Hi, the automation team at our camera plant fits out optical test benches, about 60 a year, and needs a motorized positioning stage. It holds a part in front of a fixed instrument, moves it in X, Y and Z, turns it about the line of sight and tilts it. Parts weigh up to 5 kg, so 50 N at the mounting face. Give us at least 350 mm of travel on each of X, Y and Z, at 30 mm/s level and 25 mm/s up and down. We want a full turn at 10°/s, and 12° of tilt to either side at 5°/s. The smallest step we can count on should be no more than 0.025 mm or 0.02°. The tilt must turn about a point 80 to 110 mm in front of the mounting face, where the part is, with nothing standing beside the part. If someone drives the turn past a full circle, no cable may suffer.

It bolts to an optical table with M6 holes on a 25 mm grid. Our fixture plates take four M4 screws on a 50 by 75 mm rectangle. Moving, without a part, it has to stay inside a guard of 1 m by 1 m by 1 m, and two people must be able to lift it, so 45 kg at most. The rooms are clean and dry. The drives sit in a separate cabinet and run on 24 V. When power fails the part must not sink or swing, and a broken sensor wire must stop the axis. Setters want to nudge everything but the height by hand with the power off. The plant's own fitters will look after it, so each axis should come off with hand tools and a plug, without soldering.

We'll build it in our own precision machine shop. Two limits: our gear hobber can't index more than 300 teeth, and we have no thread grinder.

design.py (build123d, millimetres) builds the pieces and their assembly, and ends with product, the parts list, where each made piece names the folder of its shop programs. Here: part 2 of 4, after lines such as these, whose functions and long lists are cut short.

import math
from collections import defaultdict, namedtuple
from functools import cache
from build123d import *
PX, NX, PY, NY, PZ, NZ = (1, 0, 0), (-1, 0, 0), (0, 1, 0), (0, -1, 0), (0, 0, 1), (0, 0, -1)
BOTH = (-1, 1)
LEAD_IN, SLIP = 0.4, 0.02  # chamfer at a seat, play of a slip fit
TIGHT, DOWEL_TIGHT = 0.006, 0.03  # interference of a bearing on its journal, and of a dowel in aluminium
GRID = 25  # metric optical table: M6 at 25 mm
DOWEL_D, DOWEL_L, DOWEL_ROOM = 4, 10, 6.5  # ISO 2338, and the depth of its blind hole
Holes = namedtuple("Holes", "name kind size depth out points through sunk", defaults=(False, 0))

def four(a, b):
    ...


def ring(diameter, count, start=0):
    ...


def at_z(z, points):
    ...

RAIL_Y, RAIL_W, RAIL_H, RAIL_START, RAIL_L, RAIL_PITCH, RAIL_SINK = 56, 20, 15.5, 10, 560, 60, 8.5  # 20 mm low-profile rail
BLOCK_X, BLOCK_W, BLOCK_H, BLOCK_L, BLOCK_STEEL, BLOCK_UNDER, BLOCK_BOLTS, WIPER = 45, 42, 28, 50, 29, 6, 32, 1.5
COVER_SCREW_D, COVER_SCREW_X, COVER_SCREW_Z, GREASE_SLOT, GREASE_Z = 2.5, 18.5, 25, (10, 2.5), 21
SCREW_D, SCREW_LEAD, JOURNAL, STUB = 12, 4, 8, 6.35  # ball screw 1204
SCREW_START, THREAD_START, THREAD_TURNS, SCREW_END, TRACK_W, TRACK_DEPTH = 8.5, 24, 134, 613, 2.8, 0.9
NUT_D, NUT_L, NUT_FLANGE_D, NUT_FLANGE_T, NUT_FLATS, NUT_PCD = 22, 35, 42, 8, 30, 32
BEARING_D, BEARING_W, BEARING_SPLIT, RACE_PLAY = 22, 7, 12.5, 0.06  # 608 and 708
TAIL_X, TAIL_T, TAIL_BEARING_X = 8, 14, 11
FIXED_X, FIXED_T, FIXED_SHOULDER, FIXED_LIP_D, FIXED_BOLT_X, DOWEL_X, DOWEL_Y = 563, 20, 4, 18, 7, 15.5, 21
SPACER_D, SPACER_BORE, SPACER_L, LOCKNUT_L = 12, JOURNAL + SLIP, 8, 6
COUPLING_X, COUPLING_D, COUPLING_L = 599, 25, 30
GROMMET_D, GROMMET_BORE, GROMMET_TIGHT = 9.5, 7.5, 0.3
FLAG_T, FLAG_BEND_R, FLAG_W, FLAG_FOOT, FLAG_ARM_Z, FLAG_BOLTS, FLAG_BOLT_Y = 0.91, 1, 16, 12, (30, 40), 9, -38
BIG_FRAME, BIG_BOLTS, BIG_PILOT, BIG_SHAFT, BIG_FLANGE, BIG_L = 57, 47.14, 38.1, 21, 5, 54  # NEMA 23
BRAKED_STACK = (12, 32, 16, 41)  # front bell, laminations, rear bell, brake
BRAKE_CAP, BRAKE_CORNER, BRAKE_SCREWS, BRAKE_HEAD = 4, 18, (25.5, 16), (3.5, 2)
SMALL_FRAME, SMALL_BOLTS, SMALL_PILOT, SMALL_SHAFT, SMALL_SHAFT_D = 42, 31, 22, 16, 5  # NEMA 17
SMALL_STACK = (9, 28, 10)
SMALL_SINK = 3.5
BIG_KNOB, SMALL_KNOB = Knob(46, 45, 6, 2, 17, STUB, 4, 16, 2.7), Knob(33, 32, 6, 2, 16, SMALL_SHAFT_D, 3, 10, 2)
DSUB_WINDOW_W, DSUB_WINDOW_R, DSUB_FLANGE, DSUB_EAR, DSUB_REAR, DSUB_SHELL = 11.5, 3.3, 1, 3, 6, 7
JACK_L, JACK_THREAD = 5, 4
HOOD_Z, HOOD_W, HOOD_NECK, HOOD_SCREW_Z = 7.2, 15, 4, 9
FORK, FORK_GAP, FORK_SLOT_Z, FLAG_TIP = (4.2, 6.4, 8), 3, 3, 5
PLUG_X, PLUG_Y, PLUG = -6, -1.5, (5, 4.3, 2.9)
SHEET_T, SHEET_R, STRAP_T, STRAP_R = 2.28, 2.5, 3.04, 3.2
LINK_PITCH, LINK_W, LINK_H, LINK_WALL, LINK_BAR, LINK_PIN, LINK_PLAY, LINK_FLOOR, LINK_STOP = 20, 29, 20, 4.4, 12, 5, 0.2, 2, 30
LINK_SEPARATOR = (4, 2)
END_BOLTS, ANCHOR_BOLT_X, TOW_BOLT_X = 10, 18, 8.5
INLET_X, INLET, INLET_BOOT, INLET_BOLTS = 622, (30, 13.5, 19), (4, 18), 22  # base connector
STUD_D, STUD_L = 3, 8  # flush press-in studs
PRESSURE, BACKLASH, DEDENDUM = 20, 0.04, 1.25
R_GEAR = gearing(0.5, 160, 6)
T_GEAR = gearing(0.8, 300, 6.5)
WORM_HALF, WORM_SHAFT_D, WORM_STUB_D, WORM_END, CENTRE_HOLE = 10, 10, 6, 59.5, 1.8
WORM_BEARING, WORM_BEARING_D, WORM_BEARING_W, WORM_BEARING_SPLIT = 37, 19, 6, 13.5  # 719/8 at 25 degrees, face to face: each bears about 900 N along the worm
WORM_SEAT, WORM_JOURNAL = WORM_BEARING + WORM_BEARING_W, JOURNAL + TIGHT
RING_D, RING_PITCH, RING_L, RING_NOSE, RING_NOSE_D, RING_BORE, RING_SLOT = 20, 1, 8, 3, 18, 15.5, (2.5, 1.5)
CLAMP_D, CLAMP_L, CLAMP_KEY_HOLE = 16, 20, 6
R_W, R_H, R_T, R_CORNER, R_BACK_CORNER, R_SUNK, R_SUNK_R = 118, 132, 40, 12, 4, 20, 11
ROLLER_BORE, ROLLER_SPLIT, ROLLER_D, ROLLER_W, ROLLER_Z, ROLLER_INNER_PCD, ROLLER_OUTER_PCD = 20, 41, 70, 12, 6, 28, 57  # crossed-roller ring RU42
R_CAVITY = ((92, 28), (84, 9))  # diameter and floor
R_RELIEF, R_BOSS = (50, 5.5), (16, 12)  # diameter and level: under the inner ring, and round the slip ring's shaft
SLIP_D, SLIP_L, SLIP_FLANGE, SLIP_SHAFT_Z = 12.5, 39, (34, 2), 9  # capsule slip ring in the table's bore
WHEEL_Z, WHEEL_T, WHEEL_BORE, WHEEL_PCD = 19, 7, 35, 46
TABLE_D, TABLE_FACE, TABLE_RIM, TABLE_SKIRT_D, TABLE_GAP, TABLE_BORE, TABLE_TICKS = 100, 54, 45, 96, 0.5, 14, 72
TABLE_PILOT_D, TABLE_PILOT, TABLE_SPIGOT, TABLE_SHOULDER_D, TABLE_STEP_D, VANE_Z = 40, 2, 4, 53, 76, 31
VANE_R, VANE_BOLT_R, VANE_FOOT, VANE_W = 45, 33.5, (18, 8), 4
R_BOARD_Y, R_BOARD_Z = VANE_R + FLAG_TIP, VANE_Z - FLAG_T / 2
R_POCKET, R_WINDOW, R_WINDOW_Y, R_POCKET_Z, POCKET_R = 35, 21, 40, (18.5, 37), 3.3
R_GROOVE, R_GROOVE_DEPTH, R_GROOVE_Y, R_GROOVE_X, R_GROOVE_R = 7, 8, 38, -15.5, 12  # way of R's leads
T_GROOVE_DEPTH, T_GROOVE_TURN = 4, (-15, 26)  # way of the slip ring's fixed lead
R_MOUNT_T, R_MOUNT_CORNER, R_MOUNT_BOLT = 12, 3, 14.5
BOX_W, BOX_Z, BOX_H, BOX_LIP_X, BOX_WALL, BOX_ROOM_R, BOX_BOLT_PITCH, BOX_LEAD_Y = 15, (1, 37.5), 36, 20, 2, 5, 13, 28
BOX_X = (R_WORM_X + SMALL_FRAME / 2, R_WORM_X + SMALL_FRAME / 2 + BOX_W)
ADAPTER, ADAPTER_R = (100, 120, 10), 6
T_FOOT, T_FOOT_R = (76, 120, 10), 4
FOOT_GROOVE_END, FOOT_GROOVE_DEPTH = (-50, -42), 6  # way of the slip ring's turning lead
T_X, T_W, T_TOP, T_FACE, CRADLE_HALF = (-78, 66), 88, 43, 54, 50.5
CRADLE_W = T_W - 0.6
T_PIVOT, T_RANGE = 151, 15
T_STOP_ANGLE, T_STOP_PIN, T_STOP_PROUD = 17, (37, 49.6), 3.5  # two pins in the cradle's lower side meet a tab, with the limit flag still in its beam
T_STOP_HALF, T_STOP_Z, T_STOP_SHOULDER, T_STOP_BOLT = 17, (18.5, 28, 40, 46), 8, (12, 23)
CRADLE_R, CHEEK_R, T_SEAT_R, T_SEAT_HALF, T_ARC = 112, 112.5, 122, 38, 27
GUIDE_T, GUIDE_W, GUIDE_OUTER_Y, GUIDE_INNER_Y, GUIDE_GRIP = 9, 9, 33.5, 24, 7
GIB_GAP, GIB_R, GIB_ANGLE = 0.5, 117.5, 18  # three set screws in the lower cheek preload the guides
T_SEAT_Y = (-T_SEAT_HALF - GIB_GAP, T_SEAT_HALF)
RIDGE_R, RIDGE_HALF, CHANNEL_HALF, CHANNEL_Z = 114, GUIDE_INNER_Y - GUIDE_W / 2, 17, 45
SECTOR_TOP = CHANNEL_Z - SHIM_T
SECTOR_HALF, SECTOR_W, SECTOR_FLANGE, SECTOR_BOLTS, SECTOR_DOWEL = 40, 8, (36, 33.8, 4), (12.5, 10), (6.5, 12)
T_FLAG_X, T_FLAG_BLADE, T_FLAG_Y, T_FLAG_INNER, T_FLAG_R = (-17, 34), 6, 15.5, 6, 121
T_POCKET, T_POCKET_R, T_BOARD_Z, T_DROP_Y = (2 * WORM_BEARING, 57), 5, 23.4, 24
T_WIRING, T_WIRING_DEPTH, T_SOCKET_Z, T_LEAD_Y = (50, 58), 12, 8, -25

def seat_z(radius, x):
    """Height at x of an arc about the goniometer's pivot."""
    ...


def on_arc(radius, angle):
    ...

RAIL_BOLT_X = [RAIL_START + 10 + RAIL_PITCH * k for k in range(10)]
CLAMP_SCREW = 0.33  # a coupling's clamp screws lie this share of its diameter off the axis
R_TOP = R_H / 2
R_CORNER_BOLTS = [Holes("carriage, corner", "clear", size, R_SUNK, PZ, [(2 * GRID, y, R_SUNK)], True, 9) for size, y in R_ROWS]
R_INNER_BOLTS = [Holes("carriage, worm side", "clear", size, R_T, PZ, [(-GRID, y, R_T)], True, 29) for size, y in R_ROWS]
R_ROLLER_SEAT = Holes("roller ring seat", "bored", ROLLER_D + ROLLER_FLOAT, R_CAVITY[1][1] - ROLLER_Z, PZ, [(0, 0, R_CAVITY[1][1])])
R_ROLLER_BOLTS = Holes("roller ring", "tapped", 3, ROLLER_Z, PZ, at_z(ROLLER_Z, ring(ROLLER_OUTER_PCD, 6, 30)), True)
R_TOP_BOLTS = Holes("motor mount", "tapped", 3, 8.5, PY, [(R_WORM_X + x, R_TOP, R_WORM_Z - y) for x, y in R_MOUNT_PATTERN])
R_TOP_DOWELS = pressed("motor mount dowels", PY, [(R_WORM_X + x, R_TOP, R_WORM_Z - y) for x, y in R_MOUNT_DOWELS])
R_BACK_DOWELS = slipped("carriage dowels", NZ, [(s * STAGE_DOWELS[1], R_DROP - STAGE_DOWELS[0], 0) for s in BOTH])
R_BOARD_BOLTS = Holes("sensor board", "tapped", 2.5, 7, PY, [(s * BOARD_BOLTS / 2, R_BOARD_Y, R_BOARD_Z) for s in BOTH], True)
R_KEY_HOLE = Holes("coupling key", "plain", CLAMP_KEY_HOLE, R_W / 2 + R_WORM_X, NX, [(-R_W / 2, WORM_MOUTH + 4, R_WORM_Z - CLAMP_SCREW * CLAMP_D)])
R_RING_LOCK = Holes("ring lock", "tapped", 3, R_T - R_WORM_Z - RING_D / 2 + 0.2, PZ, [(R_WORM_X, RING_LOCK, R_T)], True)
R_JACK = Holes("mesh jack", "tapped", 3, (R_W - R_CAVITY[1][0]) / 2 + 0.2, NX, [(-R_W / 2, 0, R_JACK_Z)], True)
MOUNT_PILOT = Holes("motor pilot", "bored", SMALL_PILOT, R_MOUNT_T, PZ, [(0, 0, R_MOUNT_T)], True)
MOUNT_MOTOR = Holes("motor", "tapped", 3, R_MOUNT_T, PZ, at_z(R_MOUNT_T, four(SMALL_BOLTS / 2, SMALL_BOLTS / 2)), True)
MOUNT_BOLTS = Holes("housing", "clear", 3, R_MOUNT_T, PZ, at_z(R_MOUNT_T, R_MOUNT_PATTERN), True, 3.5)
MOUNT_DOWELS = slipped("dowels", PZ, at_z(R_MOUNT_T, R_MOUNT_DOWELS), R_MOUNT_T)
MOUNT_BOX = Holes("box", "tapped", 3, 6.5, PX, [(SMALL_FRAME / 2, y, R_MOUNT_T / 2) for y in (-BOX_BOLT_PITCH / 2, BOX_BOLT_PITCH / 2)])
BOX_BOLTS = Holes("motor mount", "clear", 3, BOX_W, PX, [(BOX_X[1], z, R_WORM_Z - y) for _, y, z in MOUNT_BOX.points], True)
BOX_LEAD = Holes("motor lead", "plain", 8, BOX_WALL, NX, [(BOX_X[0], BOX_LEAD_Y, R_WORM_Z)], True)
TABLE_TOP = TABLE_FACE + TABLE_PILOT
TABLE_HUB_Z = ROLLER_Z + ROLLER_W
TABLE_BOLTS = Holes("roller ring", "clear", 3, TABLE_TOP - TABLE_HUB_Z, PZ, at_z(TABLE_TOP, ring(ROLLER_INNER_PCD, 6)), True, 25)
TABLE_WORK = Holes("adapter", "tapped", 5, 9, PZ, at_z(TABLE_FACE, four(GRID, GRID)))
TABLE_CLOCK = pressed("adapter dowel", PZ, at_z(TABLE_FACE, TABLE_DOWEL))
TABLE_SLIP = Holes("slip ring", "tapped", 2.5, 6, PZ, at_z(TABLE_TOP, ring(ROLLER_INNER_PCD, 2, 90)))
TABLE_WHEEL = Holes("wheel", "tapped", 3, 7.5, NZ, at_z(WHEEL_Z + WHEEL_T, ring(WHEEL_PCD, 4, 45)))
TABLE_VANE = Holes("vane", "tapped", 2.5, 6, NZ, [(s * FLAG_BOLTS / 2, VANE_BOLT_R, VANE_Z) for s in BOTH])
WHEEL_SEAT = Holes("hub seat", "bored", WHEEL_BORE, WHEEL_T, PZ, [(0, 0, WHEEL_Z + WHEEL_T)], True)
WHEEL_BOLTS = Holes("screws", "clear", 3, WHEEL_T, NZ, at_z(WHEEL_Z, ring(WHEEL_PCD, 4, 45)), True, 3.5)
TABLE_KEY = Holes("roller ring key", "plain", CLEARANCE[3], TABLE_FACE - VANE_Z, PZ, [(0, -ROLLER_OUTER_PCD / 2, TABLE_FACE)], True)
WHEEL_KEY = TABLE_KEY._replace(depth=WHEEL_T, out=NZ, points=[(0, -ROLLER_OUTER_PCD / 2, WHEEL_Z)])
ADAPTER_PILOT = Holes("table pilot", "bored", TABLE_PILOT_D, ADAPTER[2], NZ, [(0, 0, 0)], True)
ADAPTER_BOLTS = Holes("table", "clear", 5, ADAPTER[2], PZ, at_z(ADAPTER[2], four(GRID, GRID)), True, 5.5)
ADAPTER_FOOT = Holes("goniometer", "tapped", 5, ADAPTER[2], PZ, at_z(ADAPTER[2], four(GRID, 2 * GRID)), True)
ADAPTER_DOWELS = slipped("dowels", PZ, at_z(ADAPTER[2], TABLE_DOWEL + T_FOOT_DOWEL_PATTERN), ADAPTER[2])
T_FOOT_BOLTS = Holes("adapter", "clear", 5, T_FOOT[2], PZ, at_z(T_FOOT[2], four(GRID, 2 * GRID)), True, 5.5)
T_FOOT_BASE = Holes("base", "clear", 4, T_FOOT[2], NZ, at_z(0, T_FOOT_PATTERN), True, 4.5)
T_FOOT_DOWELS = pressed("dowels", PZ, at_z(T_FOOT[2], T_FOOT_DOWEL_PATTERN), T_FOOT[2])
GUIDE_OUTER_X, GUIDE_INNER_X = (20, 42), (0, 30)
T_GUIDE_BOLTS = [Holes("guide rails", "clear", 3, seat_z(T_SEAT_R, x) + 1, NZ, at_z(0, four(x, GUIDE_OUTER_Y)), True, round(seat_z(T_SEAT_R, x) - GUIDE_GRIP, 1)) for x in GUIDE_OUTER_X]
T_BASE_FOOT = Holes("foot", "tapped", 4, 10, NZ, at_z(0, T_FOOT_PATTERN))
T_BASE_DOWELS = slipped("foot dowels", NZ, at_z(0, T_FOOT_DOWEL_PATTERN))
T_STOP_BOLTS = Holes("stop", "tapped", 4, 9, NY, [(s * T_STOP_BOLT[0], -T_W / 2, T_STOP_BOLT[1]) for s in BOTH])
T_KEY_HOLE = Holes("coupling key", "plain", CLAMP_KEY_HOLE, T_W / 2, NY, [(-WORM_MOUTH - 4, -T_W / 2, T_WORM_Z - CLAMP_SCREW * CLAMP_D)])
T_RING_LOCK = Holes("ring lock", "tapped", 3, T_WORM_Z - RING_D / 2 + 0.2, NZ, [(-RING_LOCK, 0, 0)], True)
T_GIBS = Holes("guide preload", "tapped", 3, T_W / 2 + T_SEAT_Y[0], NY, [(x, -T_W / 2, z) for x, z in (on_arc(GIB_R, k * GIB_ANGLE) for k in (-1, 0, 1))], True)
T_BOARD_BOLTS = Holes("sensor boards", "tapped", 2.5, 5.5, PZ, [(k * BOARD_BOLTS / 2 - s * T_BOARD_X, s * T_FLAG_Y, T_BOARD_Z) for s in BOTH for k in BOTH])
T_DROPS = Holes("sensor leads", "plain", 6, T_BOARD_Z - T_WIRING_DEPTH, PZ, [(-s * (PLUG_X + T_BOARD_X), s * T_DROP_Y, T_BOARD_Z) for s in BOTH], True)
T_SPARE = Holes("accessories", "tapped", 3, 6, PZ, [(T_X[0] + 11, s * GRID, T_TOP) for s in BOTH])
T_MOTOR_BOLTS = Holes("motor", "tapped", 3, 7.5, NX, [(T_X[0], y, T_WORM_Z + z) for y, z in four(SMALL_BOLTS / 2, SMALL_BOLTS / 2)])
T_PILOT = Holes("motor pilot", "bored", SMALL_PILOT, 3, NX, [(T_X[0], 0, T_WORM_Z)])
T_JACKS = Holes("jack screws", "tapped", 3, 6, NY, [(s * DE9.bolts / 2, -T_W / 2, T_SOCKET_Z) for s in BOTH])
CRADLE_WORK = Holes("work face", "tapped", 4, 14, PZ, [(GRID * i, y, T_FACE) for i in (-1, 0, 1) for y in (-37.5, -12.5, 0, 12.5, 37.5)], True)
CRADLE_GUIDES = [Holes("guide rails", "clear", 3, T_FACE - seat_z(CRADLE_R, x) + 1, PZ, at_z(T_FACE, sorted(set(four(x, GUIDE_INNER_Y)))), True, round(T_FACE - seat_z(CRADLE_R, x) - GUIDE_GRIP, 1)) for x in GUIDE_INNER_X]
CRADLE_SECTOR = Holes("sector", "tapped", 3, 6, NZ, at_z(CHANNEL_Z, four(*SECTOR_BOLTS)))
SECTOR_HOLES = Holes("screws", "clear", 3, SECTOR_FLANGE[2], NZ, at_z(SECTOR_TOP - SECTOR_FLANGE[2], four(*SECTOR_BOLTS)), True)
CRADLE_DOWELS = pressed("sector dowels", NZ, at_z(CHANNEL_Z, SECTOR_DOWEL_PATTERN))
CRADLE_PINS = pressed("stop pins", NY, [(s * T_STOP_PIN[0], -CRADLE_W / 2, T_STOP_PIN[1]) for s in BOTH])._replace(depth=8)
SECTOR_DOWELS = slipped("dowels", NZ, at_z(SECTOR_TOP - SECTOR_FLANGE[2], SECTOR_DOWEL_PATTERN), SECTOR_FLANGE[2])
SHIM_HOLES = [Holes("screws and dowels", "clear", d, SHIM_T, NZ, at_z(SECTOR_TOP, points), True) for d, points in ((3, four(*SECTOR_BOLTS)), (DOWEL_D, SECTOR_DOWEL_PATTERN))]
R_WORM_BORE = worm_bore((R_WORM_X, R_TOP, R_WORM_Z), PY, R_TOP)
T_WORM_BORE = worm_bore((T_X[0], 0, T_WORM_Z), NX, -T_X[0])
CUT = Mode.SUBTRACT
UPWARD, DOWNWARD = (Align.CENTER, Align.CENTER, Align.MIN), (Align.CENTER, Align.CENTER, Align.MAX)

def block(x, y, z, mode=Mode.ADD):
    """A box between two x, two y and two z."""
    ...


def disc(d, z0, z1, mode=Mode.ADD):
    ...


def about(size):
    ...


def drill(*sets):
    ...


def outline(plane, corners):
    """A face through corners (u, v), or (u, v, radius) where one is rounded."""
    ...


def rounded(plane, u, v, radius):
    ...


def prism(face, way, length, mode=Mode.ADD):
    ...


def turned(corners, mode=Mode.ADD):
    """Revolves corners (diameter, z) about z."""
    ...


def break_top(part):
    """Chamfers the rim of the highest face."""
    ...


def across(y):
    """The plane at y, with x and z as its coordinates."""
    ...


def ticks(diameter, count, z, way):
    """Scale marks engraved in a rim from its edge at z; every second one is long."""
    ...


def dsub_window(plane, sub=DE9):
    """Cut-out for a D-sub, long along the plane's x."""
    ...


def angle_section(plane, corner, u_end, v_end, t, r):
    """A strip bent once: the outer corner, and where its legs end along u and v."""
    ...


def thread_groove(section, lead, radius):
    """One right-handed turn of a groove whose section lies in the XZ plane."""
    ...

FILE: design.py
def worm_profile(gear):
    flank = (gear.worm_d - WORM_SHAFT_D) / 2
    return [(WORM_JOURNAL - 2 * LEAD_IN, -WORM_SEAT), (WORM_JOURNAL, LEAD_IN - WORM_SEAT), (WORM_JOURNAL, -WORM_BEARING), (WORM_SHAFT_D, -WORM_BEARING),
            (WORM_SHAFT_D, -WORM_HALF - flank), (gear.worm_d, -WORM_HALF), (gear.worm_d, WORM_HALF), (WORM_SHAFT_D, WORM_HALF + flank), (WORM_SHAFT_D, WORM_BEARING),
            (WORM_JOURNAL, WORM_BEARING), (WORM_JOURNAL, WORM_SEAT), (WORM_STUB_D, WORM_SEAT + 1), (WORM_STUB_D, WORM_END - LEAD_IN), (WORM_STUB_D - 2 * LEAD_IN, WORM_END)]


# No grinder here follows a thread, so the worm is cut to size in hardened bar and sees no heat afterwards
def worm_shaft(gear):
    tip, centre_d = gear.worm_d / 2 + 0.1, 2 * CENTRE_HOLE * math.tan(math.radians(30))
    mouth = gear.root_w / 2 + (tip - gear.root_r) * math.tan(math.radians(PRESSURE))
    groove = thread_groove(outline(Plane.XZ, [(gear.root_r, -gear.root_w / 2), (tip, -mouth), (tip, mouth), (gear.root_r, gear.root_w / 2)]), gear.lead, gear.worm_r)
    turns = math.ceil((WORM_HALF + 3) / gear.lead)
    with BuildPart() as part:
        turned([(0, CENTRE_HOLE - WORM_SEAT), (centre_d, -WORM_SEAT), *worm_profile(gear), (centre_d, WORM_END), (0, WORM_END - CENTRE_HOLE)])
        for k in range(-turns, turns):
            with Locations((0, 0, k * gear.lead)):
                add(groove, mode=CUT)
    return part.part


@cache
def make_roll_worm():
    return worm_shaft(R_GEAR)


@cache
def make_tilt_worm():
    return worm_shaft(T_GEAR)


RING_PROFILE = [(RING_BORE, 0), (RING_NOSE_D, 0), (RING_NOSE_D, RING_NOSE), (RING_D - 1.4, RING_NOSE), (RING_D, RING_NOSE + 0.7), (RING_D, RING_L), (RING_BORE, RING_L)]


@cache
def make_worm_ring():
    with BuildPart() as part:
        turned(RING_PROFILE)
        block(about(RING_D + 2), about(RING_SLOT[0]), (RING_L - RING_SLOT[1], RING_L), CUT)
    return part.part


def tooth_corners(gear, numbers, turn):
    """Root and tip corners of these teeth of a wheel; at so many teeth the involute is straight within 15 micrometres."""
    corners = []
    for k in numbers:
        for side, rise in ((-1, -DEDENDUM), (-1, 1), (1, 1), (1, -DEDENDUM)):
            half = (gear.lead / 2 - BACKLASH) / 2 - rise * gear.module * math.tan(math.radians(PRESSURE))
            angle, radius = 2 * math.pi * k / gear.teeth + side * half / gear.wheel_r + turn, gear.wheel_r + rise * gear.module
            corners.append((radius * math.cos(angle), radius * math.sin(angle)))
    return corners


# The hobber feeds only along the wheel's axis and cuts no throat. Each wheel is lapped in with its worm instead, 0.04 into the flanks,
# which spreads the contact over 2.4 mm (330 MPa at R's rated torque); jack screw or shim then close the mesh. The teeth are drawn as hobbed
def helical_teeth(plane, gear, numbers, width, hub=()):
    """Right-handed teeth, centred on the plane."""
    twist = math.tan(math.radians(gear.lead_angle)) / gear.wheel_r
    loft([outline(plane.offset(z), [*tooth_corners(gear, numbers, z * twist), *hub]) for z in about(width)], ruled=True)


@cache
def make_worm_wheel():
    with BuildPart() as part:
        helical_teeth(Plane.XY.offset(WHEEL_Z + WHEEL_T / 2), R_GEAR, range(R_GEAR.teeth), WHEEL_T)
        drill(WHEEL_SEAT, WHEEL_BOLTS, WHEEL_KEY)
    return part.part


@cache
def make_worm_sector():
    length, width, thickness = SECTOR_FLANGE
    count = math.ceil(SECTOR_HALF / T_GEAR.lead) + 2
    with BuildPart() as part:
        helical_teeth(Plane((0, 0, T_PIVOT), x_dir=NZ, z_dir=NY), T_GEAR, range(-count, count + 1), SECTOR_W, [(0, 0)])
        block((-SECTOR_HALF, SECTOR_HALF), about(width), (0, SECTOR_TOP), Mode.INTERSECT)
        block(about(length), about(width), (SECTOR_TOP - thickness, SECTOR_TOP))
        drill(SECTOR_HOLES, SECTOR_DOWELS)
    return part.part


@cache
def make_sector_shim():
    with BuildPart() as part:
        block(*map(about, SECTOR_FLANGE[:2]), (SECTOR_TOP, CHANNEL_Z))
        drill(*SHIM_HOLES)
    return part.part


# ---- Rotary table
def r_outline():
    x, y = R_W / 2, R_H / 2
    return outline(Plane.XY, [(-x, -y, R_BACK_CORNER), (x, -y, R_CORNER), (x, y, R_CORNER), (-x, y, R_BACK_CORNER)])


def r_corner_pockets():
    near = 2 * GRID - R_SUNK_R
    return [rounded(Plane.XY.offset(R_SUNK), (near, R_W), sorted((s * near, s * R_H)), R_SUNK_R) for s in BOTH]


def r_sensor_pockets():
    return [rounded(across(R_TOP), about(width), R_POCKET_Z, POCKET_R) for width in (R_POCKET, R_WINDOW)]


def cable_way(turn, end):
    """A groove in the housing's back, in from its left side."""
    with BuildLine() as line:
        FilletPolyline((-R_W / 2 - R_GROOVE, turn[1]), turn, end, radius=R_GROOVE_R)
    with BuildSketch() as sketch:
        SlotArc(line.wire(), R_GROOVE)
    return sketch.sketch


def r_cable_way():
    return cable_way((R_GROOVE_X, R_GROOVE_Y), (R_GROOVE_X, R_TOP + R_GROOVE))


def t_cable_way():
    return cable_way(T_GROOVE_TURN, (0, 0))


@cache
def make_rotary_housing():
    ledge, window = r_sensor_pockets()
    with BuildPart() as part:
        prism(r_outline(), PZ, R_T)
        for pocket in r_corner_pockets():
            prism(pocket, PZ, R_T, CUT)
        break_top(part)
        for d, floor in (*R_CAVITY, R_RELIEF):
            disc(d, floor, R_T, CUT)
        drill(R_ROLLER_SEAT)
        disc(R_BOSS[0], 0, R_BOSS[1])
        disc(GROMMET_D, 0, R_BOSS[1], CUT)
        prism(ledge, NY, R_TOP - R_BOARD_Y, CUT)
        prism(window, NY, R_TOP - R_WINDOW_Y, CUT)
        prism(r_cable_way(), PZ, R_GROOVE_DEPTH, CUT)
        prism(t_cable_way(), PZ, T_GROOVE_DEPTH, CUT)
        drill(R_ROLLER_BOLTS, *R_CORNER_BOLTS, *R_INNER_BOLTS, R_BACK_DOWELS, R_TOP_BOLTS, R_TOP_DOWELS, R_BOARD_BOLTS, R_KEY_HOLE, R_RING_LOCK, R_JACK, *R_WORM_BORE)
    return part.part


def shaft(d):
    """A spigot that slips into a bore of d."""
    return d - SLIP


TABLE_LOW = TABLE_HUB_Z - TABLE_SPIGOT
TABLE_REAR = [(shaft(ROLLER_BORE) - 2 * LEAD_IN, TABLE_LOW), (shaft(ROLLER_BORE), TABLE_LOW + LEAD_IN), (shaft(ROLLER_BORE), TABLE_HUB_Z),
              (shaft(WHEEL_BORE) - 2 * LEAD_IN, TABLE_HUB_Z), (shaft(WHEEL_BORE), TABLE_HUB_Z + LEAD_IN), (shaft(WHEEL_BORE), WHEEL_Z + WHEEL_T), (TABLE_SHOULDER_D, WHEEL_Z + WHEEL_T),
              (TABLE_SHOULDER_D, VANE_Z), (TABLE_STEP_D, VANE_Z), (TABLE_STEP_D, R_T + TABLE_GAP), (TABLE_SKIRT_D, R_T + TABLE_GAP), (TABLE_SKIRT_D, TABLE_RIM), (TABLE_D, TABLE_RIM)]
TABLE_FRONT = [(TABLE_D, TABLE_FACE), (shaft(TABLE_PILOT_D), TABLE_FACE), (shaft(TABLE_PILOT_D), TABLE_TOP - LEAD_IN), (shaft(TABLE_PILOT_D) - 2 * LEAD_IN, TABLE_TOP)]
TABLE_SCALE = ticks(TABLE_D, TABLE_TICKS, TABLE_FACE, PZ)


@cache
def make_rotary_table():
    with BuildPart() as part:
        turned([(TABLE_BORE, TABLE_LOW), *TABLE_REAR, *TABLE_FRONT, (TABLE_BORE, TABLE_TOP)])
        drill(TABLE_BOLTS, TABLE_WORK, TABLE_CLOCK, TABLE_SLIP, TABLE_WHEEL, TABLE_VANE, TABLE_KEY, *TABLE_SCALE)
    return part.part


VANE_HOLES = Holes("screws", "clear", 2.5, FLAG_T, NZ, [(x, y, z - FLAG_T) for x, y, z in TABLE_VANE.points], True)


def vane_corners():
    x, low, high, w = VANE_FOOT[0] / 2, VANE_BOLT_R - VANE_FOOT[1] / 2, VANE_BOLT_R + VANE_FOOT[1] / 2, VANE_W / 2
    return [(-x, low), (x, low), (x, high), (w, high), (w, VANE_R), (-w, VANE_R), (-w, high), (-x, high)]


@cache
def make_home_vane():
    with BuildPart() as part:
        prism(outline(Plane.XY.offset(VANE_Z), vane_corners()), NZ, FLAG_T)
        drill(VANE_HOLES)
    return part.part


def chamfered_square(size, corner):
    a, b = size / 2, size / 2 - corner
    return [(b, -a), (a, -b), (a, b), (b, a), (-b, a), (-a, b), (-a, -b), (-b, -a)]


def mount_outline():
    return outline(Plane.XY, chamfered_square(SMALL_FRAME, R_MOUNT_CORNER))


@cache
def make_motor_mount():
    with BuildPart() as part:
        prism(mount_outline(), PZ, R_MOUNT_T)
        drill(MOUNT_PILOT, MOUNT_MOTOR, MOUNT_BOLTS, MOUNT_DOWELS, MOUNT_BOX)
    return part.part


def box_room():
    return rounded(across(0), (BOX_X[0] + BOX_WALL, BOX_X[1] - BOX_WALL), (BOX_Z[0] + BOX_WALL, BOX_Z[1] - BOX_WALL), BOX_ROOM_R)


@cache
def make_connector_box():
    """Covers the motor's lead; its lip closes the sensor's pocket."""
    with BuildPart() as part:
        block(BOX_X, (0, BOX_H), BOX_Z)
        block((BOX_X[1], BOX_LIP_X), (0, BOX_WALL), BOX_Z)
        prism(box_room(), PY, BOX_H - BOX_WALL, CUT)
        drill(BOX_BOLTS, BOX_LEAD)
    return part.part


def plate_outline(size, radius):
    return rounded(Plane.XY, about(size[0]), about(size[1]), radius)


@cache
def make_adapter_plate():
    with BuildPart() as part:
        prism(plate_outline(ADAPTER, ADAPTER_R), PZ, ADAPTER[2])
        drill(ADAPTER_PILOT, ADAPTER_BOLTS, ADAPTER_FOOT, ADAPTER_DOWELS)
    return part.part


# ---- Goniometer
def foot_groove():
    with BuildSketch() as sketch:
        SlotArc(Edge.make_line((0, 0), FOOT_GROOVE_END), R_GROOVE)
    return sketch.sketch


@cache
def make_tilt_foot():
    with BuildPart() as part:
        prism(plate_outline(T_FOOT, T_FOOT_R), PZ, T_FOOT[2])
        prism(foot_groove(), PZ, FOOT_GROOVE_DEPTH, CUT)
        drill(T_FOOT_BOLTS, T_FOOT_BASE, T_FOOT_DOWELS)
    return part.part


def pivot_circle(y, radius):
    with BuildSketch(across(y)) as sketch:
        with Locations((0, T_PIVOT)):
            Circle(radius)
    return sketch.sketch


def tilt_base_outline():
    (tip_x, tip_z), heel = on_arc(CHEEK_R, T_ARC), (T_PIVOT - T_TOP) * math.tan(math.radians(T_ARC))
    with BuildSketch(across(-T_W / 2)) as sketch:
        Polygon((T_X[0], 0), (T_X[1], 0), (T_X[1], T_TOP), (heel, T_TOP), (tip_x, tip_z), (-tip_x, tip_z), (-heel, T_TOP), (T_X[0], T_TOP), align=None)
        fillet([v for v in sketch.vertices() if abs(abs(v.X) - heel) < 0.01], 7)
        with Locations((0, T_PIVOT)):
            Circle(CHEEK_R, mode=CUT)
    return sketch.sketch


T_SOCKET = Plane((0, -T_W / 2, T_SOCKET_Z), x_dir=PX, z_dir=NY)


def tilt_pockets():
    """The room for sector and sensors, and the one for the wiring below it."""
    return [rounded(Plane.XY.offset(z), about(size[0]), about(size[1]), T_POCKET_R) for z, size in ((T_BOARD_Z, T_POCKET), (0, T_WIRING))]


@cache
def make_tilt_base():
    room, wiring = tilt_pockets()
    with BuildPart() as part:
        prism(tilt_base_outline(), PY, T_W)
        prism(pivot_circle(T_SEAT_Y[0], T_SEAT_R), PY, T_SEAT_Y[1] - T_SEAT_Y[0], CUT)
        prism(room, PZ, T_FACE, CUT)
        prism(wiring, PZ, T_WIRING_DEPTH, CUT)
        block((T_X[0], 0), (T_LEAD_Y - R_GROOVE / 2, T_LEAD_Y + R_GROOVE / 2), (0, R_GROOVE), CUT)
        prism(dsub_window(T_SOCKET), PY, (T_W - T_WIRING[1]) / 2 + 1, CUT)
        drill(*T_WORM_BORE, T_PILOT, T_MOTOR_BOLTS, *T_GUIDE_BOLTS, T_BASE_FOOT, T_BASE_DOWELS, T_STOP_BOLTS, T_KEY_HOLE, T_RING_LOCK, T_GIBS, T_BOARD_BOLTS, T_DROPS, T_SPARE, T_JACKS)
    return part.part


@cache
def make_cradle():
    with BuildPart() as part:
        prism(pivot_circle(-CRADLE_W / 2, CRADLE_R), PY, CRADLE_W)
        prism(pivot_circle(-RIDGE_HALF, RIDGE_R), PY, 2 * RIDGE_HALF)
        block((-CRADLE_HALF, CRADLE_HALF), about(T_W), (0, T_FACE), Mode.INTERSECT)
        block((-CRADLE_HALF, CRADLE_HALF), (-CHANNEL_HALF, CHANNEL_HALF), (0, CHANNEL_Z), CUT)
        drill(CRADLE_WORK._replace(depth=T_FACE), *CRADLE_GUIDES, CRADLE_SECTOR, CRADLE_DOWELS, CRADLE_PINS)
    return part.part


T_STOP_FACE = -T_W / 2 - SHEET_T
T_STOP_HOLES = Holes("screws", "clear", 4, SHEET_T, NY, [(x, T_STOP_FACE, z) for x, _, z in T_STOP_BOLTS.points], True)
T_STOP_KEY = Holes("gib key", "clear", 3, SHEET_T, NY, [(0, T_STOP_FACE, T_PIVOT - GIB_R)], True)


def tilt_stop_corners():
    """The tab is as wide as the pins let it be at the stop angle."""
    (pin_x, pin_z), (low, waist, shoulder, top), turn = T_STOP_PIN, T_STOP_Z, math.radians(T_STOP_ANGLE)
    tab = pin_x * math.cos(turn) - (T_PIVOT - pin_z) * math.sin(turn) - DOWEL_D / 2
    half = [(T_STOP_HALF, low), (T_STOP_HALF, waist), (T_STOP_SHOULDER, shoulder), (tab, shoulder), (tab, top)]
    return half + [(-x, z) for x, z in reversed(half)]


@cache
def make_tilt_stop():
    with BuildPart() as part:
        prism(outline(across(T_STOP_FACE), tilt_stop_corners()), PY, SHEET_T)
        drill(T_STOP_HOLES, T_STOP_KEY)
    return part.part


T_FLAG_SEAT = SECTOR_TOP - SECTOR_FLANGE[2]
T_FLAG_HOLES = Holes("screws", "clear", 3, FLAG_T, NZ, [(s * SECTOR_BOLTS[0], SECTOR_BOLTS[1], T_FLAG_SEAT - FLAG_T) for s in BOTH], True)
T_FLAG_EDGE = T_FLAG_Y - FLAG_T / 2 - FLAG_BEND_R  # where the bend begins

@cache
def make_tilt_flag():
    with BuildPart() as part:
        block(T_FLAG_X, (T_FLAG_INNER, T_FLAG_EDGE - 1), (T_FLAG_SEAT - FLAG_T, T_FLAG_SEAT))
        prism(angle_section(Plane.YZ.offset(T_FLAG_X[1]), (T_FLAG_Y + FLAG_T / 2, T_FLAG_SEAT), T_FLAG_INNER, T_PIVOT - T_FLAG_R, FLAG_T, FLAG_BEND_R), NX, T_FLAG_BLADE)
        prism(pivot_circle(0, T_FLAG_R), PY, T_W, Mode.INTERSECT)
        drill(T_FLAG_HOLES)
    return part.part


# ---- Bought parts: guides
def rail_section(x, play=0.0):
    half = RAIL_W / 2 + play
    side = [(half, -play), (half, 4), (half - 2.5, 6.5), (half - 2.5, 9), (half, 11.5), (half, 13.5 + play), (half - 1.5, RAIL_H + play)]
    return outline(Plane.YZ.offset(x), side + [(-y, z) for y, z in reversed(side)])


RAIL_HOLES = Holes("screws", "clear", 5, RAIL_H, PZ, [(x, 0, RAIL_H) for x in RAIL_BOLT_X], True, RAIL_SINK)
BLOCK_THREADS = Holes("carriage", "tapped", 5, 7, PZ, [(0, s * BLOCK_BOLTS / 2, BLOCK_H) for s in BOTH])


@cache
def make_rail():
    with BuildPart() as part:
        prism(rail_section(RAIL_START), PX, RAIL_L)
        drill(RAIL_HOLES)
    return part.part


@cache
def make_guide_block():
    with BuildPart() as part:
        block(about(BLOCK_STEEL), about(BLOCK_W - 3), (BLOCK_UNDER, BLOCK_H))
        block(about(BLOCK_STEEL), about(BLOCK_W), (BLOCK_H - 6, BLOCK_H))
        prism(rail_section(-BLOCK_L, 0.03), PX, 2 * BLOCK_L, CUT)
        drill(BLOCK_THREADS)
    return part.part


@cache
def make_ball_return():
    with BuildPart() as part:
        block(about(BLOCK_L - 2 * WIPER), about(BLOCK_W - 0.4), (BLOCK_UNDER, BLOCK_H - 0.5))
        block(about(BLOCK_STEEL), about(BLOCK_W - 3), (0, BLOCK_H), CUT)
        block(about(BLOCK_STEEL), about(BLOCK_W), (BLOCK_H - 6, BLOCK_H), CUT)
        prism(rail_section(-BLOCK_L, 0.3), PX, 2 * BLOCK_L, CUT)
        drill(*[Holes("cover screws", "plain", COVER_SCREW_D, 1.2, (0, s, 0), [(k * COVER_SCREW_X, s * BLOCK_W / 2, COVER_SCREW_Z) for k in BOTH]) for s in BOTH])
    return part.part


@cache
def make_wiper_set():
    with BuildPart() as part:
        block(about(BLOCK_L), about(BLOCK_W - 1), (BLOCK_UNDER - 0.8, BLOCK_H - 1))
        block(about(BLOCK_L - 2 * WIPER), about(BLOCK_W), (BLOCK_UNDER, BLOCK_H), CUT)
        prism(rail_section(-BLOCK_L, 0.1), PX, 2 * BLOCK_L, CUT)
        for s in BOTH:
            drill(Holes("screws", "plain", 3, 1, (s, 0, 0), [(s * BLOCK_L / 2, k * BLOCK_BOLTS / 2, 16) for k in BOTH]))
            with BuildSketch(Plane((s * BLOCK_L / 2, 0, GREASE_Z), x_dir=PY, z_dir=(s, 0, 0))):
                SlotOverall(*GREASE_SLOT)
            extrude(amount=-1, mode=CUT)
    return part.part


def curved_rail(y, inner_r, vee, threads):
    low, high, mid = y - GUIDE_W / 2, y + GUIDE_W / 2, (CRADLE_R + T_SEAT_R) / 2
    face, back = (low, high) if y == GUIDE_OUTER_Y else (high, low)
    half = abs(vee - face)
    corners = [(back, inner_r), (face, inner_r), (face, mid - half), (vee, mid), (face, mid + half), (face, inner_r + GUIDE_T), (back, inner_r + GUIDE_T)]
    start = Plane((0, 0, T_PIVOT), x_dir=PY, z_dir=NX).rotated((0, -T_ARC, 0))
    with BuildPart() as part:
        revolve(outline(start, corners), Axis((0, 0, T_PIVOT), PY), 2 * T_ARC)
        drill(*threads)
    return part.part


OUTER_THREADS = [Holes("base", "tapped", 3, 7.5, NZ, [(s * x, GUIDE_OUTER_Y, seat_z(T_SEAT_R, x) - 1) for s in BOTH], True) for x in GUIDE_OUTER_X]
INNER_THREADS = [Holes("cradle", "tapped", 3, 7.5, PZ, [(k, GUIDE_INNER_Y, seat_z(CRADLE_R, x) + 1) for k in sorted({-x, x})], True) for x in GUIDE_INNER_X]


@cache
def make_outer_race():
    return curved_rail(GUIDE_OUTER_Y, T_SEAT_R - GUIDE_T, GUIDE_OUTER_Y - GUIDE_W / 2 + 2, OUTER_THREADS)


@cache
def make_inner_race():
    return curved_rail(GUIDE_INNER_Y, CRADLE_R, GUIDE_INNER_Y + GUIDE_W / 2 + 2.45, INNER_THREADS)


# ---- Bought parts: ball screw, bearings, couplings
FIXED_BEARING_X = FIXED_X + FIXED_SHOULDER
LOCKNUT_X = FIXED_BEARING_X + 2 * BEARING_W + SPACER_L
CLIP_D, CLIP_T = 6, 0.7  # DIN 6799
NUT_HOLES = Holes("screws", "clear", 4, NUT_FLANGE_T, PZ, at_z(NUT_FLANGE_T, ring(NUT_PCD, 4, 45)), True)


def ball_track():
    radius = SCREW_D / 2
    groove = thread_groove(outline(Plane.XZ, [(radius - TRACK_DEPTH, 0), (radius + 0.2, -TRACK_W / 2), (radius + 0.2, TRACK_W / 2)]), SCREW_LEAD, radius)
    with BuildPart() as part:
        Cylinder(radius, SCREW_LEAD, align=UPWARD, rotation=(0, 0, 90))
        with Locations(*[(0, 0, k * SCREW_LEAD) for k in (-1, 0, 1)]):
            add(groove, mode=CUT)
    return part.part


@cache
def make_ball_screw():
    thread_end, tail, neck = THREAD_START + THREAD_TURNS * SCREW_LEAD, TAIL_BEARING_X + BEARING_W, SCREW_D - 2 * TRACK_DEPTH - 0.2
    turn = ball_track()
    first, *middle, last = [Pos(Z=THREAD_START + k * SCREW_LEAD) * turn for k in range(THREAD_TURNS)]
    with BuildPart() as free_end:
        turned([(0, SCREW_START), (JOURNAL - 1, SCREW_START), (JOURNAL, SCREW_START + 0.5), (JOURNAL, TAIL_BEARING_X - CLIP_T - 0.05), (CLIP_D, TAIL_BEARING_X - CLIP_T - 0.05),
                (CLIP_D, TAIL_BEARING_X), (JOURNAL + TIGHT, TAIL_BEARING_X), (JOURNAL + TIGHT, tail), (neck, tail), (neck, THREAD_START), (0, THREAD_START)])
        add(first)
    with BuildPart() as driven_end:
        turned([(0, thread_end), (neck, thread_end), (neck, FIXED_BEARING_X), (JOURNAL, FIXED_BEARING_X), (JOURNAL, COUPLING_X - 2), (STUB, COUPLING_X - 2), (STUB, SCREW_END), (0, SCREW_END)])
        add(last)
    flanks = [face for piece in middle for face in piece.faces().sort_by(Axis.Z)[1:-1]]
    return Part([Solid(Shell([*free_end.faces().sort_by(Axis.Z)[:-1], *flanks, *driven_end.faces().sort_by(Axis.Z)[1:]]))])


@cache
def make_ball_nut():
    with BuildPart() as part:
        disc(NUT_FLANGE_D, 0, NUT_FLANGE_T)
        block(about(NUT_FLANGE_D), about(NUT_FLATS), (0, NUT_FLANGE_T), Mode.INTERSECT)
        disc(shaft(NUT_D), NUT_FLANGE_T - NUT_L, 0)
        disc(SCREW_D + 0.1, -NUT_L, NUT_L, CUT)
        drill(NUT_HOLES)
    return part.part


def tube(bore, outside, length):
    with BuildPart() as part:
        disc(outside, 0, length)
        disc(bore, 0, length, CUT)
    return part.part


def raceway(d, width):
    half = width / 10
    return [(d, 0), (d, width / 2 - half), (d - 2 * half, width / 2), (d, width / 2 + half), (d, width)]


def inner_ring(bore, split, width):
    with BuildPart() as part:
        turned([(bore, 0), *raceway(split, width), (bore, width)])
    return part.part


def outer_ring(split, outside, width):
    with BuildPart() as part:
        turned([(outside, 0), *raceway(split + RACE_PLAY, width), (outside, width)])
        chamfer(part.edges().filter_by(GeomType.CIRCLE).sort_by(SortBy.RADIUS)[-2:], 0.45)
    return part.part


@cache
def make_inner_ring():
    return inner_ring(JOURNAL, BEARING_SPLIT, BEARING_W)


@cache
def make_outer_ring():
    return outer_ring(BEARING_SPLIT, BEARING_D, BEARING_W)


@cache
def make_worm_inner_ring():
    return inner_ring(JOURNAL, WORM_BEARING_SPLIT, WORM_BEARING_W)


@cache
def make_worm_outer_ring():
    return outer_ring(WORM_BEARING_SPLIT, WORM_BEARING_D, WORM_BEARING_W)


ROLLER_HOLES = Holes("screws", "clear", 3, ROLLER_W, PZ, at_z(ROLLER_W, ring(ROLLER_OUTER_PCD, 6, 30)), True, 3.3)
ROLLER_THREADS = Holes("table", "tapped", 3, ROLLER_W, PZ, at_z(ROLLER_W, ring(ROLLER_INNER_PCD, 6)), True)


@cache
def make_roller_outer_ring():
    with BuildPart() as part:
        add(outer_ring(ROLLER_SPLIT, ROLLER_D, ROLLER_W))
        drill(ROLLER_HOLES)
    return part.part


@cache
def make_roller_inner_ring():
    with BuildPart() as part:
        add(inner_ring(ROLLER_BORE, ROLLER_SPLIT, ROLLER_W))
        drill(ROLLER_THREADS)
    return part.part


@cache
def make_locknut():
    with BuildPart() as part:
        with BuildSketch():
            RegularPolygon(6.5, 6, major_radius=False)
            Circle(JOURNAL / 2, mode=CUT)
        extrude(amount=LOCKNUT_L)
    return part.part


@cache
def make_e_clip():
    with BuildPart() as part:
        add(tube(CLIP_D, 12, CLIP_T))
        prism(outline(Plane.XY, [(0, -2.6), (2, -2.6), (7, -5), (7, 5), (2, 2.6), (0, 2.6)]), PZ, CLIP_T, CUT)
    return part.part


def coupling(d, length, bores):
    """Two slit clamp hubs with a flexible middle; their screws are reached from -x."""
    with BuildPart() as part:
        disc(d, 0, length)
        for z in (0.38 * length, 0.57 * length):
            turned([(0.6 * d, z), (d, z), (d, z + 0.05 * length), (0.6 * d, z + 0.05 * length)], CUT)
        for bore, hub in zip(bores, ((0, length / 2), (length / 2, length))):
            disc(bore, *hub, CUT)
        for hub in ((0, 0.38 * length), (0.62 * length, length)):
            block(about(0.8), (0, d), hub, CUT)
        drill(Holes("clamp screws", "plain", 0.2 * d, 0.3 * d, NX, [(-d / 2, CLAMP_SCREW * d, z) for z in (4, length - 4)]))
    return part.part


@cache
def make_slide_coupling():
    return coupling(COUPLING_D, COUPLING_L, (STUB, STUB))


@cache
def make_worm_coupling():
    return coupling(CLAMP_D, CLAMP_L, (WORM_STUB_D, SMALL_SHAFT_D))


# ---- Bought parts: motors
BIG_HOLES = Holes("screws", "clear", 4, BIG_FLANGE, NZ, at_z(-BIG_FLANGE, four(BIG_BOLTS / 2, BIG_BOLTS / 2)), True)
SMALL_L = sum(SMALL_STACK)
SMALL_HOLES = Holes("screws", "clear", 3, SMALL_L, NZ, at_z(-SMALL_L, four(SMALL_BOLTS / 2, SMALL_BOLTS / 2)), True, SMALL_SINK)
BRAKED_Z = [-sum(BRAKED_STACK[:k]) for k in range(5)]
SMALL_Z = [-sum(SMALL_STACK[:k]) for k in range(4)]
BIG_ROTOR, SMALL_ROTOR = (35, -44, -12), (25, -37, -9)  # diameter and ends


def big_body(top, bottom):
    """A length of the 57 mm frame, with a flute for each mounting screw."""
    a, b = BIG_FRAME / 2, BIG_BOLTS / 2 - 4.5
    quarter = [(a, b - 3), (a - 2.5, b), (b, b, 4), (b, a - 2.5), (b - 3, a)]
    corners = [(*(c[:2], (-c[1], c[0]), (-c[0], -c[1]), (c[1], -c[0]))[k], *c[2:]) for k in range(4) for c in quarter]
    prism(outline(Plane.XY.offset(top), corners), NZ, top - bottom)


def big_front():
    prism(rounded(Plane.XY, about(BIG_FRAME), about(BIG_FRAME), 4), NZ, BIG_FLANGE)
    disc(shaft(BIG_PILOT), 0, 1.6)
    drill(BIG_HOLES)


def lead_boss(frame, z):
    block((frame / 2 - 1, frame / 2 + 7), about(14), (z - 5, z + 5))


def rotor_room(rotor, shaft_d):
    d, low, high = rotor
    disc(d + 0.6, low, high, CUT)
    disc(shaft_d + 0.1, low - 45, 5, CUT)


@cache
def make_slide_motor():
    with BuildPart() as part:
        big_body(-BIG_FLANGE, -BIG_L)
        big_front()
        lead_boss(BIG_FRAME, 8 - BIG_L)
        rotor_room(BIG_ROTOR, STUB)
    return part.part


@cache
def make_lift_motor_front():
    with BuildPart() as part:
        big_body(-BIG_FLANGE, BRAKED_Z[1])
        big_front()
        rotor_room(BIG_ROTOR, STUB)
    return part.part


@cache
def make_lift_motor_stator():
    with BuildPart() as part:
        big_body(*BRAKED_Z[1:3])
        rotor_room(BIG_ROTOR, STUB)
    return part.part


@cache
def make_lift_motor_rear():
    with BuildPart() as part:
        big_body(*BRAKED_Z[2:4])
        lead_boss(BIG_FRAME, 8 + BRAKED_Z[3])
        rotor_room(BIG_ROTOR, STUB)
    return part.part


@cache
def make_lift_brake():
    with BuildPart() as part:
        big_body(BRAKED_Z[3], BRAKED_Z[4] + BRAKE_CAP)
        prism(outline(Plane.XY.offset(BRAKED_Z[4]), chamfered_square(BIG_FRAME, BRAKE_CORNER)), PZ, BRAKE_CAP)
        with Locations(*at_z(BRAKED_Z[4] + BRAKE_CAP, four(*BRAKE_SCREWS) + four(*BRAKE_SCREWS[::-1]))):
            Cylinder(BRAKE_HEAD[0] / 2, BRAKE_HEAD[1], align=DOWNWARD)
        disc(40, BRAKED_Z[3] - 8, BRAKED_Z[3] - 4, CUT)
        rotor_room(BIG_ROTOR, STUB)
    return part.part


def rotor(drum, shaft_d, front, rear, knob=None):
    d, low, high = drum
    disc(d, low + 1, high - 1)
    disc(shaft_d, rear, front)
    if knob:
        block((knob.flat, shaft_d), about(shaft_d), (rear, rear + knob.length - 4), CUT)


@cache
def make_slide_rotor():
    with BuildPart() as part:
        rotor(BIG_ROTOR, STUB, BIG_SHAFT, 1 - BIG_L - BIG_KNOB.length, BIG_KNOB)
    return part.part


@cache
def make_lift_rotor():
    with BuildPart() as part:
        rotor(BIG_ROTOR, STUB, BIG_SHAFT, BRAKED_Z[3] - 10)
        disc(38, BRAKED_Z[3] - 7.8, BRAKED_Z[3] - 4.2)  # brake disc
    return part.part


def small_body(k, corner):
    prism(outline(Plane.XY.offset(SMALL_Z[k]), chamfered_square(SMALL_FRAME, corner)), NZ, SMALL_STACK[k])
    drill(SMALL_HOLES)


@cache
def make_head_motor_front():
    with BuildPart() as part:
        small_body(0, 3.5)
        disc(shaft(SMALL_PILOT), 0, 2)
        rotor_room(SMALL_ROTOR, SMALL_SHAFT_D)
    return part.part


@cache
def make_head_motor_stator():
    with BuildPart() as part:
        small_body(1, 6.5)
        rotor_room(SMALL_ROTOR, SMALL_SHAFT_D)
    return part.part


@cache
def make_head_motor_rear():
    with BuildPart() as part:
        small_body(2, 3.5)
        rotor_room(SMALL_ROTOR, SMALL_SHAFT_D)
    return part.part


@cache
def make_head_rotor():
    with BuildPart() as part:
        rotor(SMALL_ROTOR, SMALL_SHAFT_D, SMALL_SHAFT, 1 - SMALL_L - SMALL_KNOB.length, SMALL_KNOB)
    return part.part


# ---- Bought parts: connectors and sensors
INLET_HOLES = Holes("studs", "clear", 3, LINK_FLOOR, PZ, [(0, s * INLET_BOLTS / 2, LINK_FLOOR) for s in BOTH], True)
SLIP_HOLES = Holes("screws", "clear", 2.5, SLIP_FLANGE[1], PZ, [(x, y, z + SLIP_FLANGE[1]) for x, y, z in TABLE_SLIP.points], True)
JACK_TOP = DSUB_FLANGE + JACK_L
JACK_SOCKET = Holes("plug", "tapped", 2.5, JACK_THREAD, PZ, [(0, 0, JACK_L)], True)


def d_shell(sub, z, wall):
    wide = sub.bolts / 2 - 3
    corners = ((-1, wide - 1.4, -4.6), (1, wide - 1.4, -4.6), (1, wide, 4.6), (-1, wide, 4.6))
    return outline(Plane.XY.offset(z), [(s * (x - wall), y - math.copysign(wall, y), 2.6 - wall) for s, x, y in corners])


def d_pins(sub, d, mode):
    row_pitch = 2.84 if len(sub.rows) == 2 else 1.98
    with Locations(*[(sub.pitch * (k - (count - 1) / 2), row_pitch * ((len(sub.rows) - 1) / 2 - row), DSUB_FLANGE) for row, count in enumerate(sub.rows) for k in range(count)]):
        Cylinder(d / 2, JACK_L + d - 1, align=UPWARD, mode=mode)


def jack_holes(sub):
    return Holes("jack screws", "clear", 3, DSUB_FLANGE, PZ, [(s * sub.bolts / 2, 0, DSUB_FLANGE) for s in BOTH], True)


def plug_holes(sub):
    return Holes("screws", "clear", 2.5, sub.hood_top - JACK_TOP, PZ, [(s * sub.bolts / 2, 0, sub.hood_top) for s in BOTH], True, sub.hood_top - HOOD_SCREW_Z)


def hood_mouth(sub):
    """The middle of the face where the cable enters a plug, heading along x."""
    return Vector(-sub.bolts / 2 - DSUB_EAR - HOOD_NECK, 0, (HOOD_Z + sub.hood_top) / 2)


@cache
def make_d_sub(sub):
    with BuildPart() as part:
        prism(rounded(Plane.XY, about(sub.bolts + 2 * DSUB_EAR), about(12.5), 1), PZ, DSUB_FLANGE)
        prism(d_shell(sub, -DSUB_REAR, 0), PZ, DSUB_REAR + DSUB_SHELL)
        prism(d_shell(sub, DSUB_FLANGE, 0.5), PZ, DSUB_SHELL, CUT)
        d_pins(sub, 1, Mode.ADD)
        drill(jack_holes(sub))
    return part.part


@cache
def make_plug(sub):
    """A low hood with its cable at the side, as it sits on the D-sub."""
    with BuildPart() as part:
        prism(rounded(across(-HOOD_W / 2), (hood_mouth(sub).X, sub.bolts / 2 + DSUB_EAR + 1), (HOOD_Z, sub.hood_top), 2), PY, HOOD_W)
        prism(d_shell(sub, DSUB_FLANGE + 0.5, 0.6), PZ, DSUB_SHELL)
        with Locations(*[(x, y, JACK_TOP) for x, y, _ in plug_holes(sub).points]):
            Cylinder(2.4, HOOD_SCREW_Z - JACK_TOP, align=UPWARD)
        d_pins(sub, 1.1, CUT)
        drill(plug_holes(sub))
    return part.part


@cache
def make_jack_screw():
    with BuildPart() as part:
        with BuildSketch():
            RegularPolygon(2.4, 6, major_radius=False, rotation=30)
        extrude(amount=JACK_L)
        disc(3, -6, 0)
        drill(JACK_SOCKET)
    return part.part


def slip_core(play, mode):
    """The shaft with its stack of rings."""
    shaft_d, stack_d, low = GROMMET_BORE + GROMMET_TIGHT + play, SLIP_D - 3 + play, TABLE_TOP - SLIP_L + 3 - play / 2
    turned([(0, SLIP_SHAFT_Z), (shaft_d, SLIP_SHAFT_Z), (shaft_d, low), (stack_d, low), (stack_d, TABLE_TOP - 3 + play / 2), (0, TABLE_TOP - 3 + play / 2)], mode)


@cache
def make_slip_ring_case():
    with BuildPart() as part:
        disc(SLIP_D, TABLE_TOP - SLIP_L, TABLE_TOP)
        disc(SLIP_FLANGE[0], TABLE_TOP, TABLE_TOP + SLIP_FLANGE[1])
        slip_core(RACE_PLAY, CUT)
        drill(SLIP_HOLES)
    return part.part


@cache
def make_slip_ring_shaft():
    with BuildPart() as part:
        slip_core(0, Mode.ADD)
    return part.part


@cache
def make_base_connector():
    with BuildPart() as part:
        Box(*INLET, align=UPWARD)
        block((-INLET[0] / 2 - INLET_BOOT[0], -INLET[0] / 2), about(INLET_BOOT[1]), (0, INLET[2]))
        block(about(8), about(INLET_BOLTS + 6), (0, LINK_FLOOR))
        block(about(INLET[0] - 2), about(INLET[1] - 2), (3, INLET[2]), CUT)
        block(about(2), (INLET[1] / 2 - 2, INLET[1] / 2), (0, INLET[2]))  # key
        drill(INLET_HOLES)
    return part.part


@cache
def make_interrupter():
    with BuildPart() as part:
        Box(*FORK, align=UPWARD)
        block(about(FORK[0]), about(FORK_GAP), (FORK_SLOT_Z, FORK[2]), CUT)
    return part.part


@cache
def make_sensor_socket():
    with BuildPart() as part:
        Box(*PLUG, align=UPWARD)
        block(about(PLUG[0] - 1), (-PLUG[1], -1), (0.5, PLUG[2] - 0.5), CUT)
    return part.part


# ---- Bought parts: drag chain. A link runs along x from its eyes to its pins, and bends toward +z
LINK_R, LINK_OUT, LINK_IN = LINK_H / 2, LINK_W / 2, LINK_W / 2 - LINK_WALL
LINK_LAP = (LINK_OUT + LINK_IN) / 2


def link_round(x, radius, y0, y1, mode=Mode.ADD):
    with Locations(*[Plane((x, s * (y0 + y1) / 2, 0), z_dir=PY) for s in BOTH]):
        Cylinder(radius, y1 - y0, mode=mode)


def link_walls(x, z, y0=LINK_IN, y1=LINK_OUT, mode=Mode.ADD):
    for s in BOTH:
        block(x, (s * y0, s * y1), z, mode)


def link_eyes():
    """The rear end keeps only its outer plates."""
    lap = LINK_LAP + LINK_PLAY / 2
    link_round(0, LINK_R + LINK_PLAY, LINK_IN - LINK_PLAY, lap, CUT)
    link_walls((-1, (LINK_PITCH - LINK_BAR) / 2), about(LINK_H), LINK_IN, lap, CUT)
    link_round(0, LINK_R, lap, LINK_OUT)
    link_round(0, LINK_PIN / 2 + 0.1, lap, LINK_OUT, CUT)


def link_pins(x):
    """The front end keeps only its inner plates."""
    lap = LINK_LAP - LINK_PLAY / 2
    link_round(x, LINK_R + LINK_PLAY, lap, LINK_OUT, CUT)
    link_walls((x - (LINK_PITCH - LINK_BAR) / 2, x + 1), about(LINK_H), lap, LINK_OUT, CUT)
    link_round(x, LINK_R, LINK_IN, lap)
    link_round(x, LINK_PIN / 2, lap, LINK_OUT - 0.4)


@cache
def make_chain_link():
    with BuildPart() as part:
        link_walls((0, LINK_PITCH), about(LINK_H))
        for s in BOTH:
            block(((LINK_PITCH - LINK_BAR) / 2, (LINK_PITCH + LINK_BAR) / 2), (-LINK_IN, LINK_IN), (s * (LINK_R - LINK_FLOOR), s * LINK_R))
        with Locations((LINK_PITCH / 2, 0)):
            Box(*LINK_SEPARATOR, LINK_H)
        link_eyes()
        link_pins(LINK_PITCH)
    return part.part


END_FLOOR = LINK_R + LINK_PLAY - LINK_FLOOR
ANCHOR_HOLES = Holes("studs", "clear", 3, LINK_FLOOR, PZ, [(-ANCHOR_BOLT_X, s * END_BOLTS / 2, -END_FLOOR) for s in BOTH], True)
TOW_HOLES = Holes("studs", "clear", 3, LINK_FLOOR, NZ, [(TOW_BOLT_X, s * END_BOLTS / 2, END_FLOOR) for s in BOTH], True)


@cache
def make_anchor_link():
    with BuildPart() as part:
        link_walls((-26, 0), about(LINK_H))
        block((-26, -11), (-LINK_IN - 1, LINK_IN + 1), (-END_FLOOR - LINK_FLOOR, -END_FLOOR))
        link_pins(0)
        drill(ANCHOR_HOLES)
    return part.part


@cache
def make_tow_link():
    with BuildPart() as part:
        link_walls((0, 14), (-5, LINK_R))
        block((4, 14), (-LINK_OUT, LINK_OUT), (END_FLOOR, END_FLOOR + LINK_FLOOR))
        link_eyes()
        drill(TOW_HOLES)
    return part.part


# ---- Bought parts: fasteners
CAP_HEADS = {3: (5.5, 2.5), 4: (7, 3), 5: (8.5, 4), 6: (10, 5)}  # ISO 4762: head, key
BUTTON_HEADS = {2.5: (4.7, 1.4, 1.5), 3: (5.7, 1.65, 2), 4: (7.6, 2.2, 2.5)}  # ISO 7380: head, height, key


def shank(d, length):
    return [(0, -length), (0.77 * d, -length), (d, 0.12 * d - length), (d, 0)]


def key_socket(key, top, depth):
    corners = ring(key / math.cos(math.pi / 6), 6)
    prism(outline(Plane.XY.offset(top), corners), NZ, depth, CUT)


@cache
def make_cap_screw(d, length):
    head, key = CAP_HEADS[d]
    with BuildPart() as part:
        turned([*shank(d, length), (head, 0), (head, 0.9 * d), (0.9 * head, d), (0, d)])
        key_socket(key, d, 0.55 * d)
    return part.part


@cache
def make_button_screw(d, length):
    head, height, key = BUTTON_HEADS[d]
    with BuildPart() as part:
        turned([*shank(d, length), (head, 0), (head, 0.15 * height), (0.91 * head, 0.4 * height), (1.25 * key, height), (0, height)])
        key_socket(key, height, 0.6 * height)
    return part.part


@cache
def make_set_screw(d, length):
    with BuildPart() as part:
        turned([*shank(d, length), (0, 0)])
        key_socket(d / 2, 0, 0.55 * d)
    return part.part


@cache
def make_stud():
    with BuildPart() as part:
        turned([(d, -z) for d, z in [*shank(STUD_D, STUD_L), (0, 0)]])
    return part.part


@cache
def make_nut():
    flats, height = 5.5, 2.4  # ISO 4032 M3
    corners = flats / math.cos(math.pi / 6)
    with BuildPart() as part:
        prism(outline(Plane.XY, ring(corners, 6)), PZ, height)
        turned([(STUD_D, 0), (flats - 0.1, 0), (corners + 0.1, 0.35), (corners + 0.1, height - 0.35), (flats - 0.1, height), (STUD_D, height)], Mode.INTERSECT)
    return part.part


@cache
def make_grommet(length):
    d = GROMMET_D + GROMMET_TIGHT
    with BuildPart() as part:
        turned([(GROMMET_BORE, -length), (d - 1, -length), (d, 1 - length), (d, 0), (d + 2, 0), (d + 2, 1), (GROMMET_BORE, 1)])
    return part.part
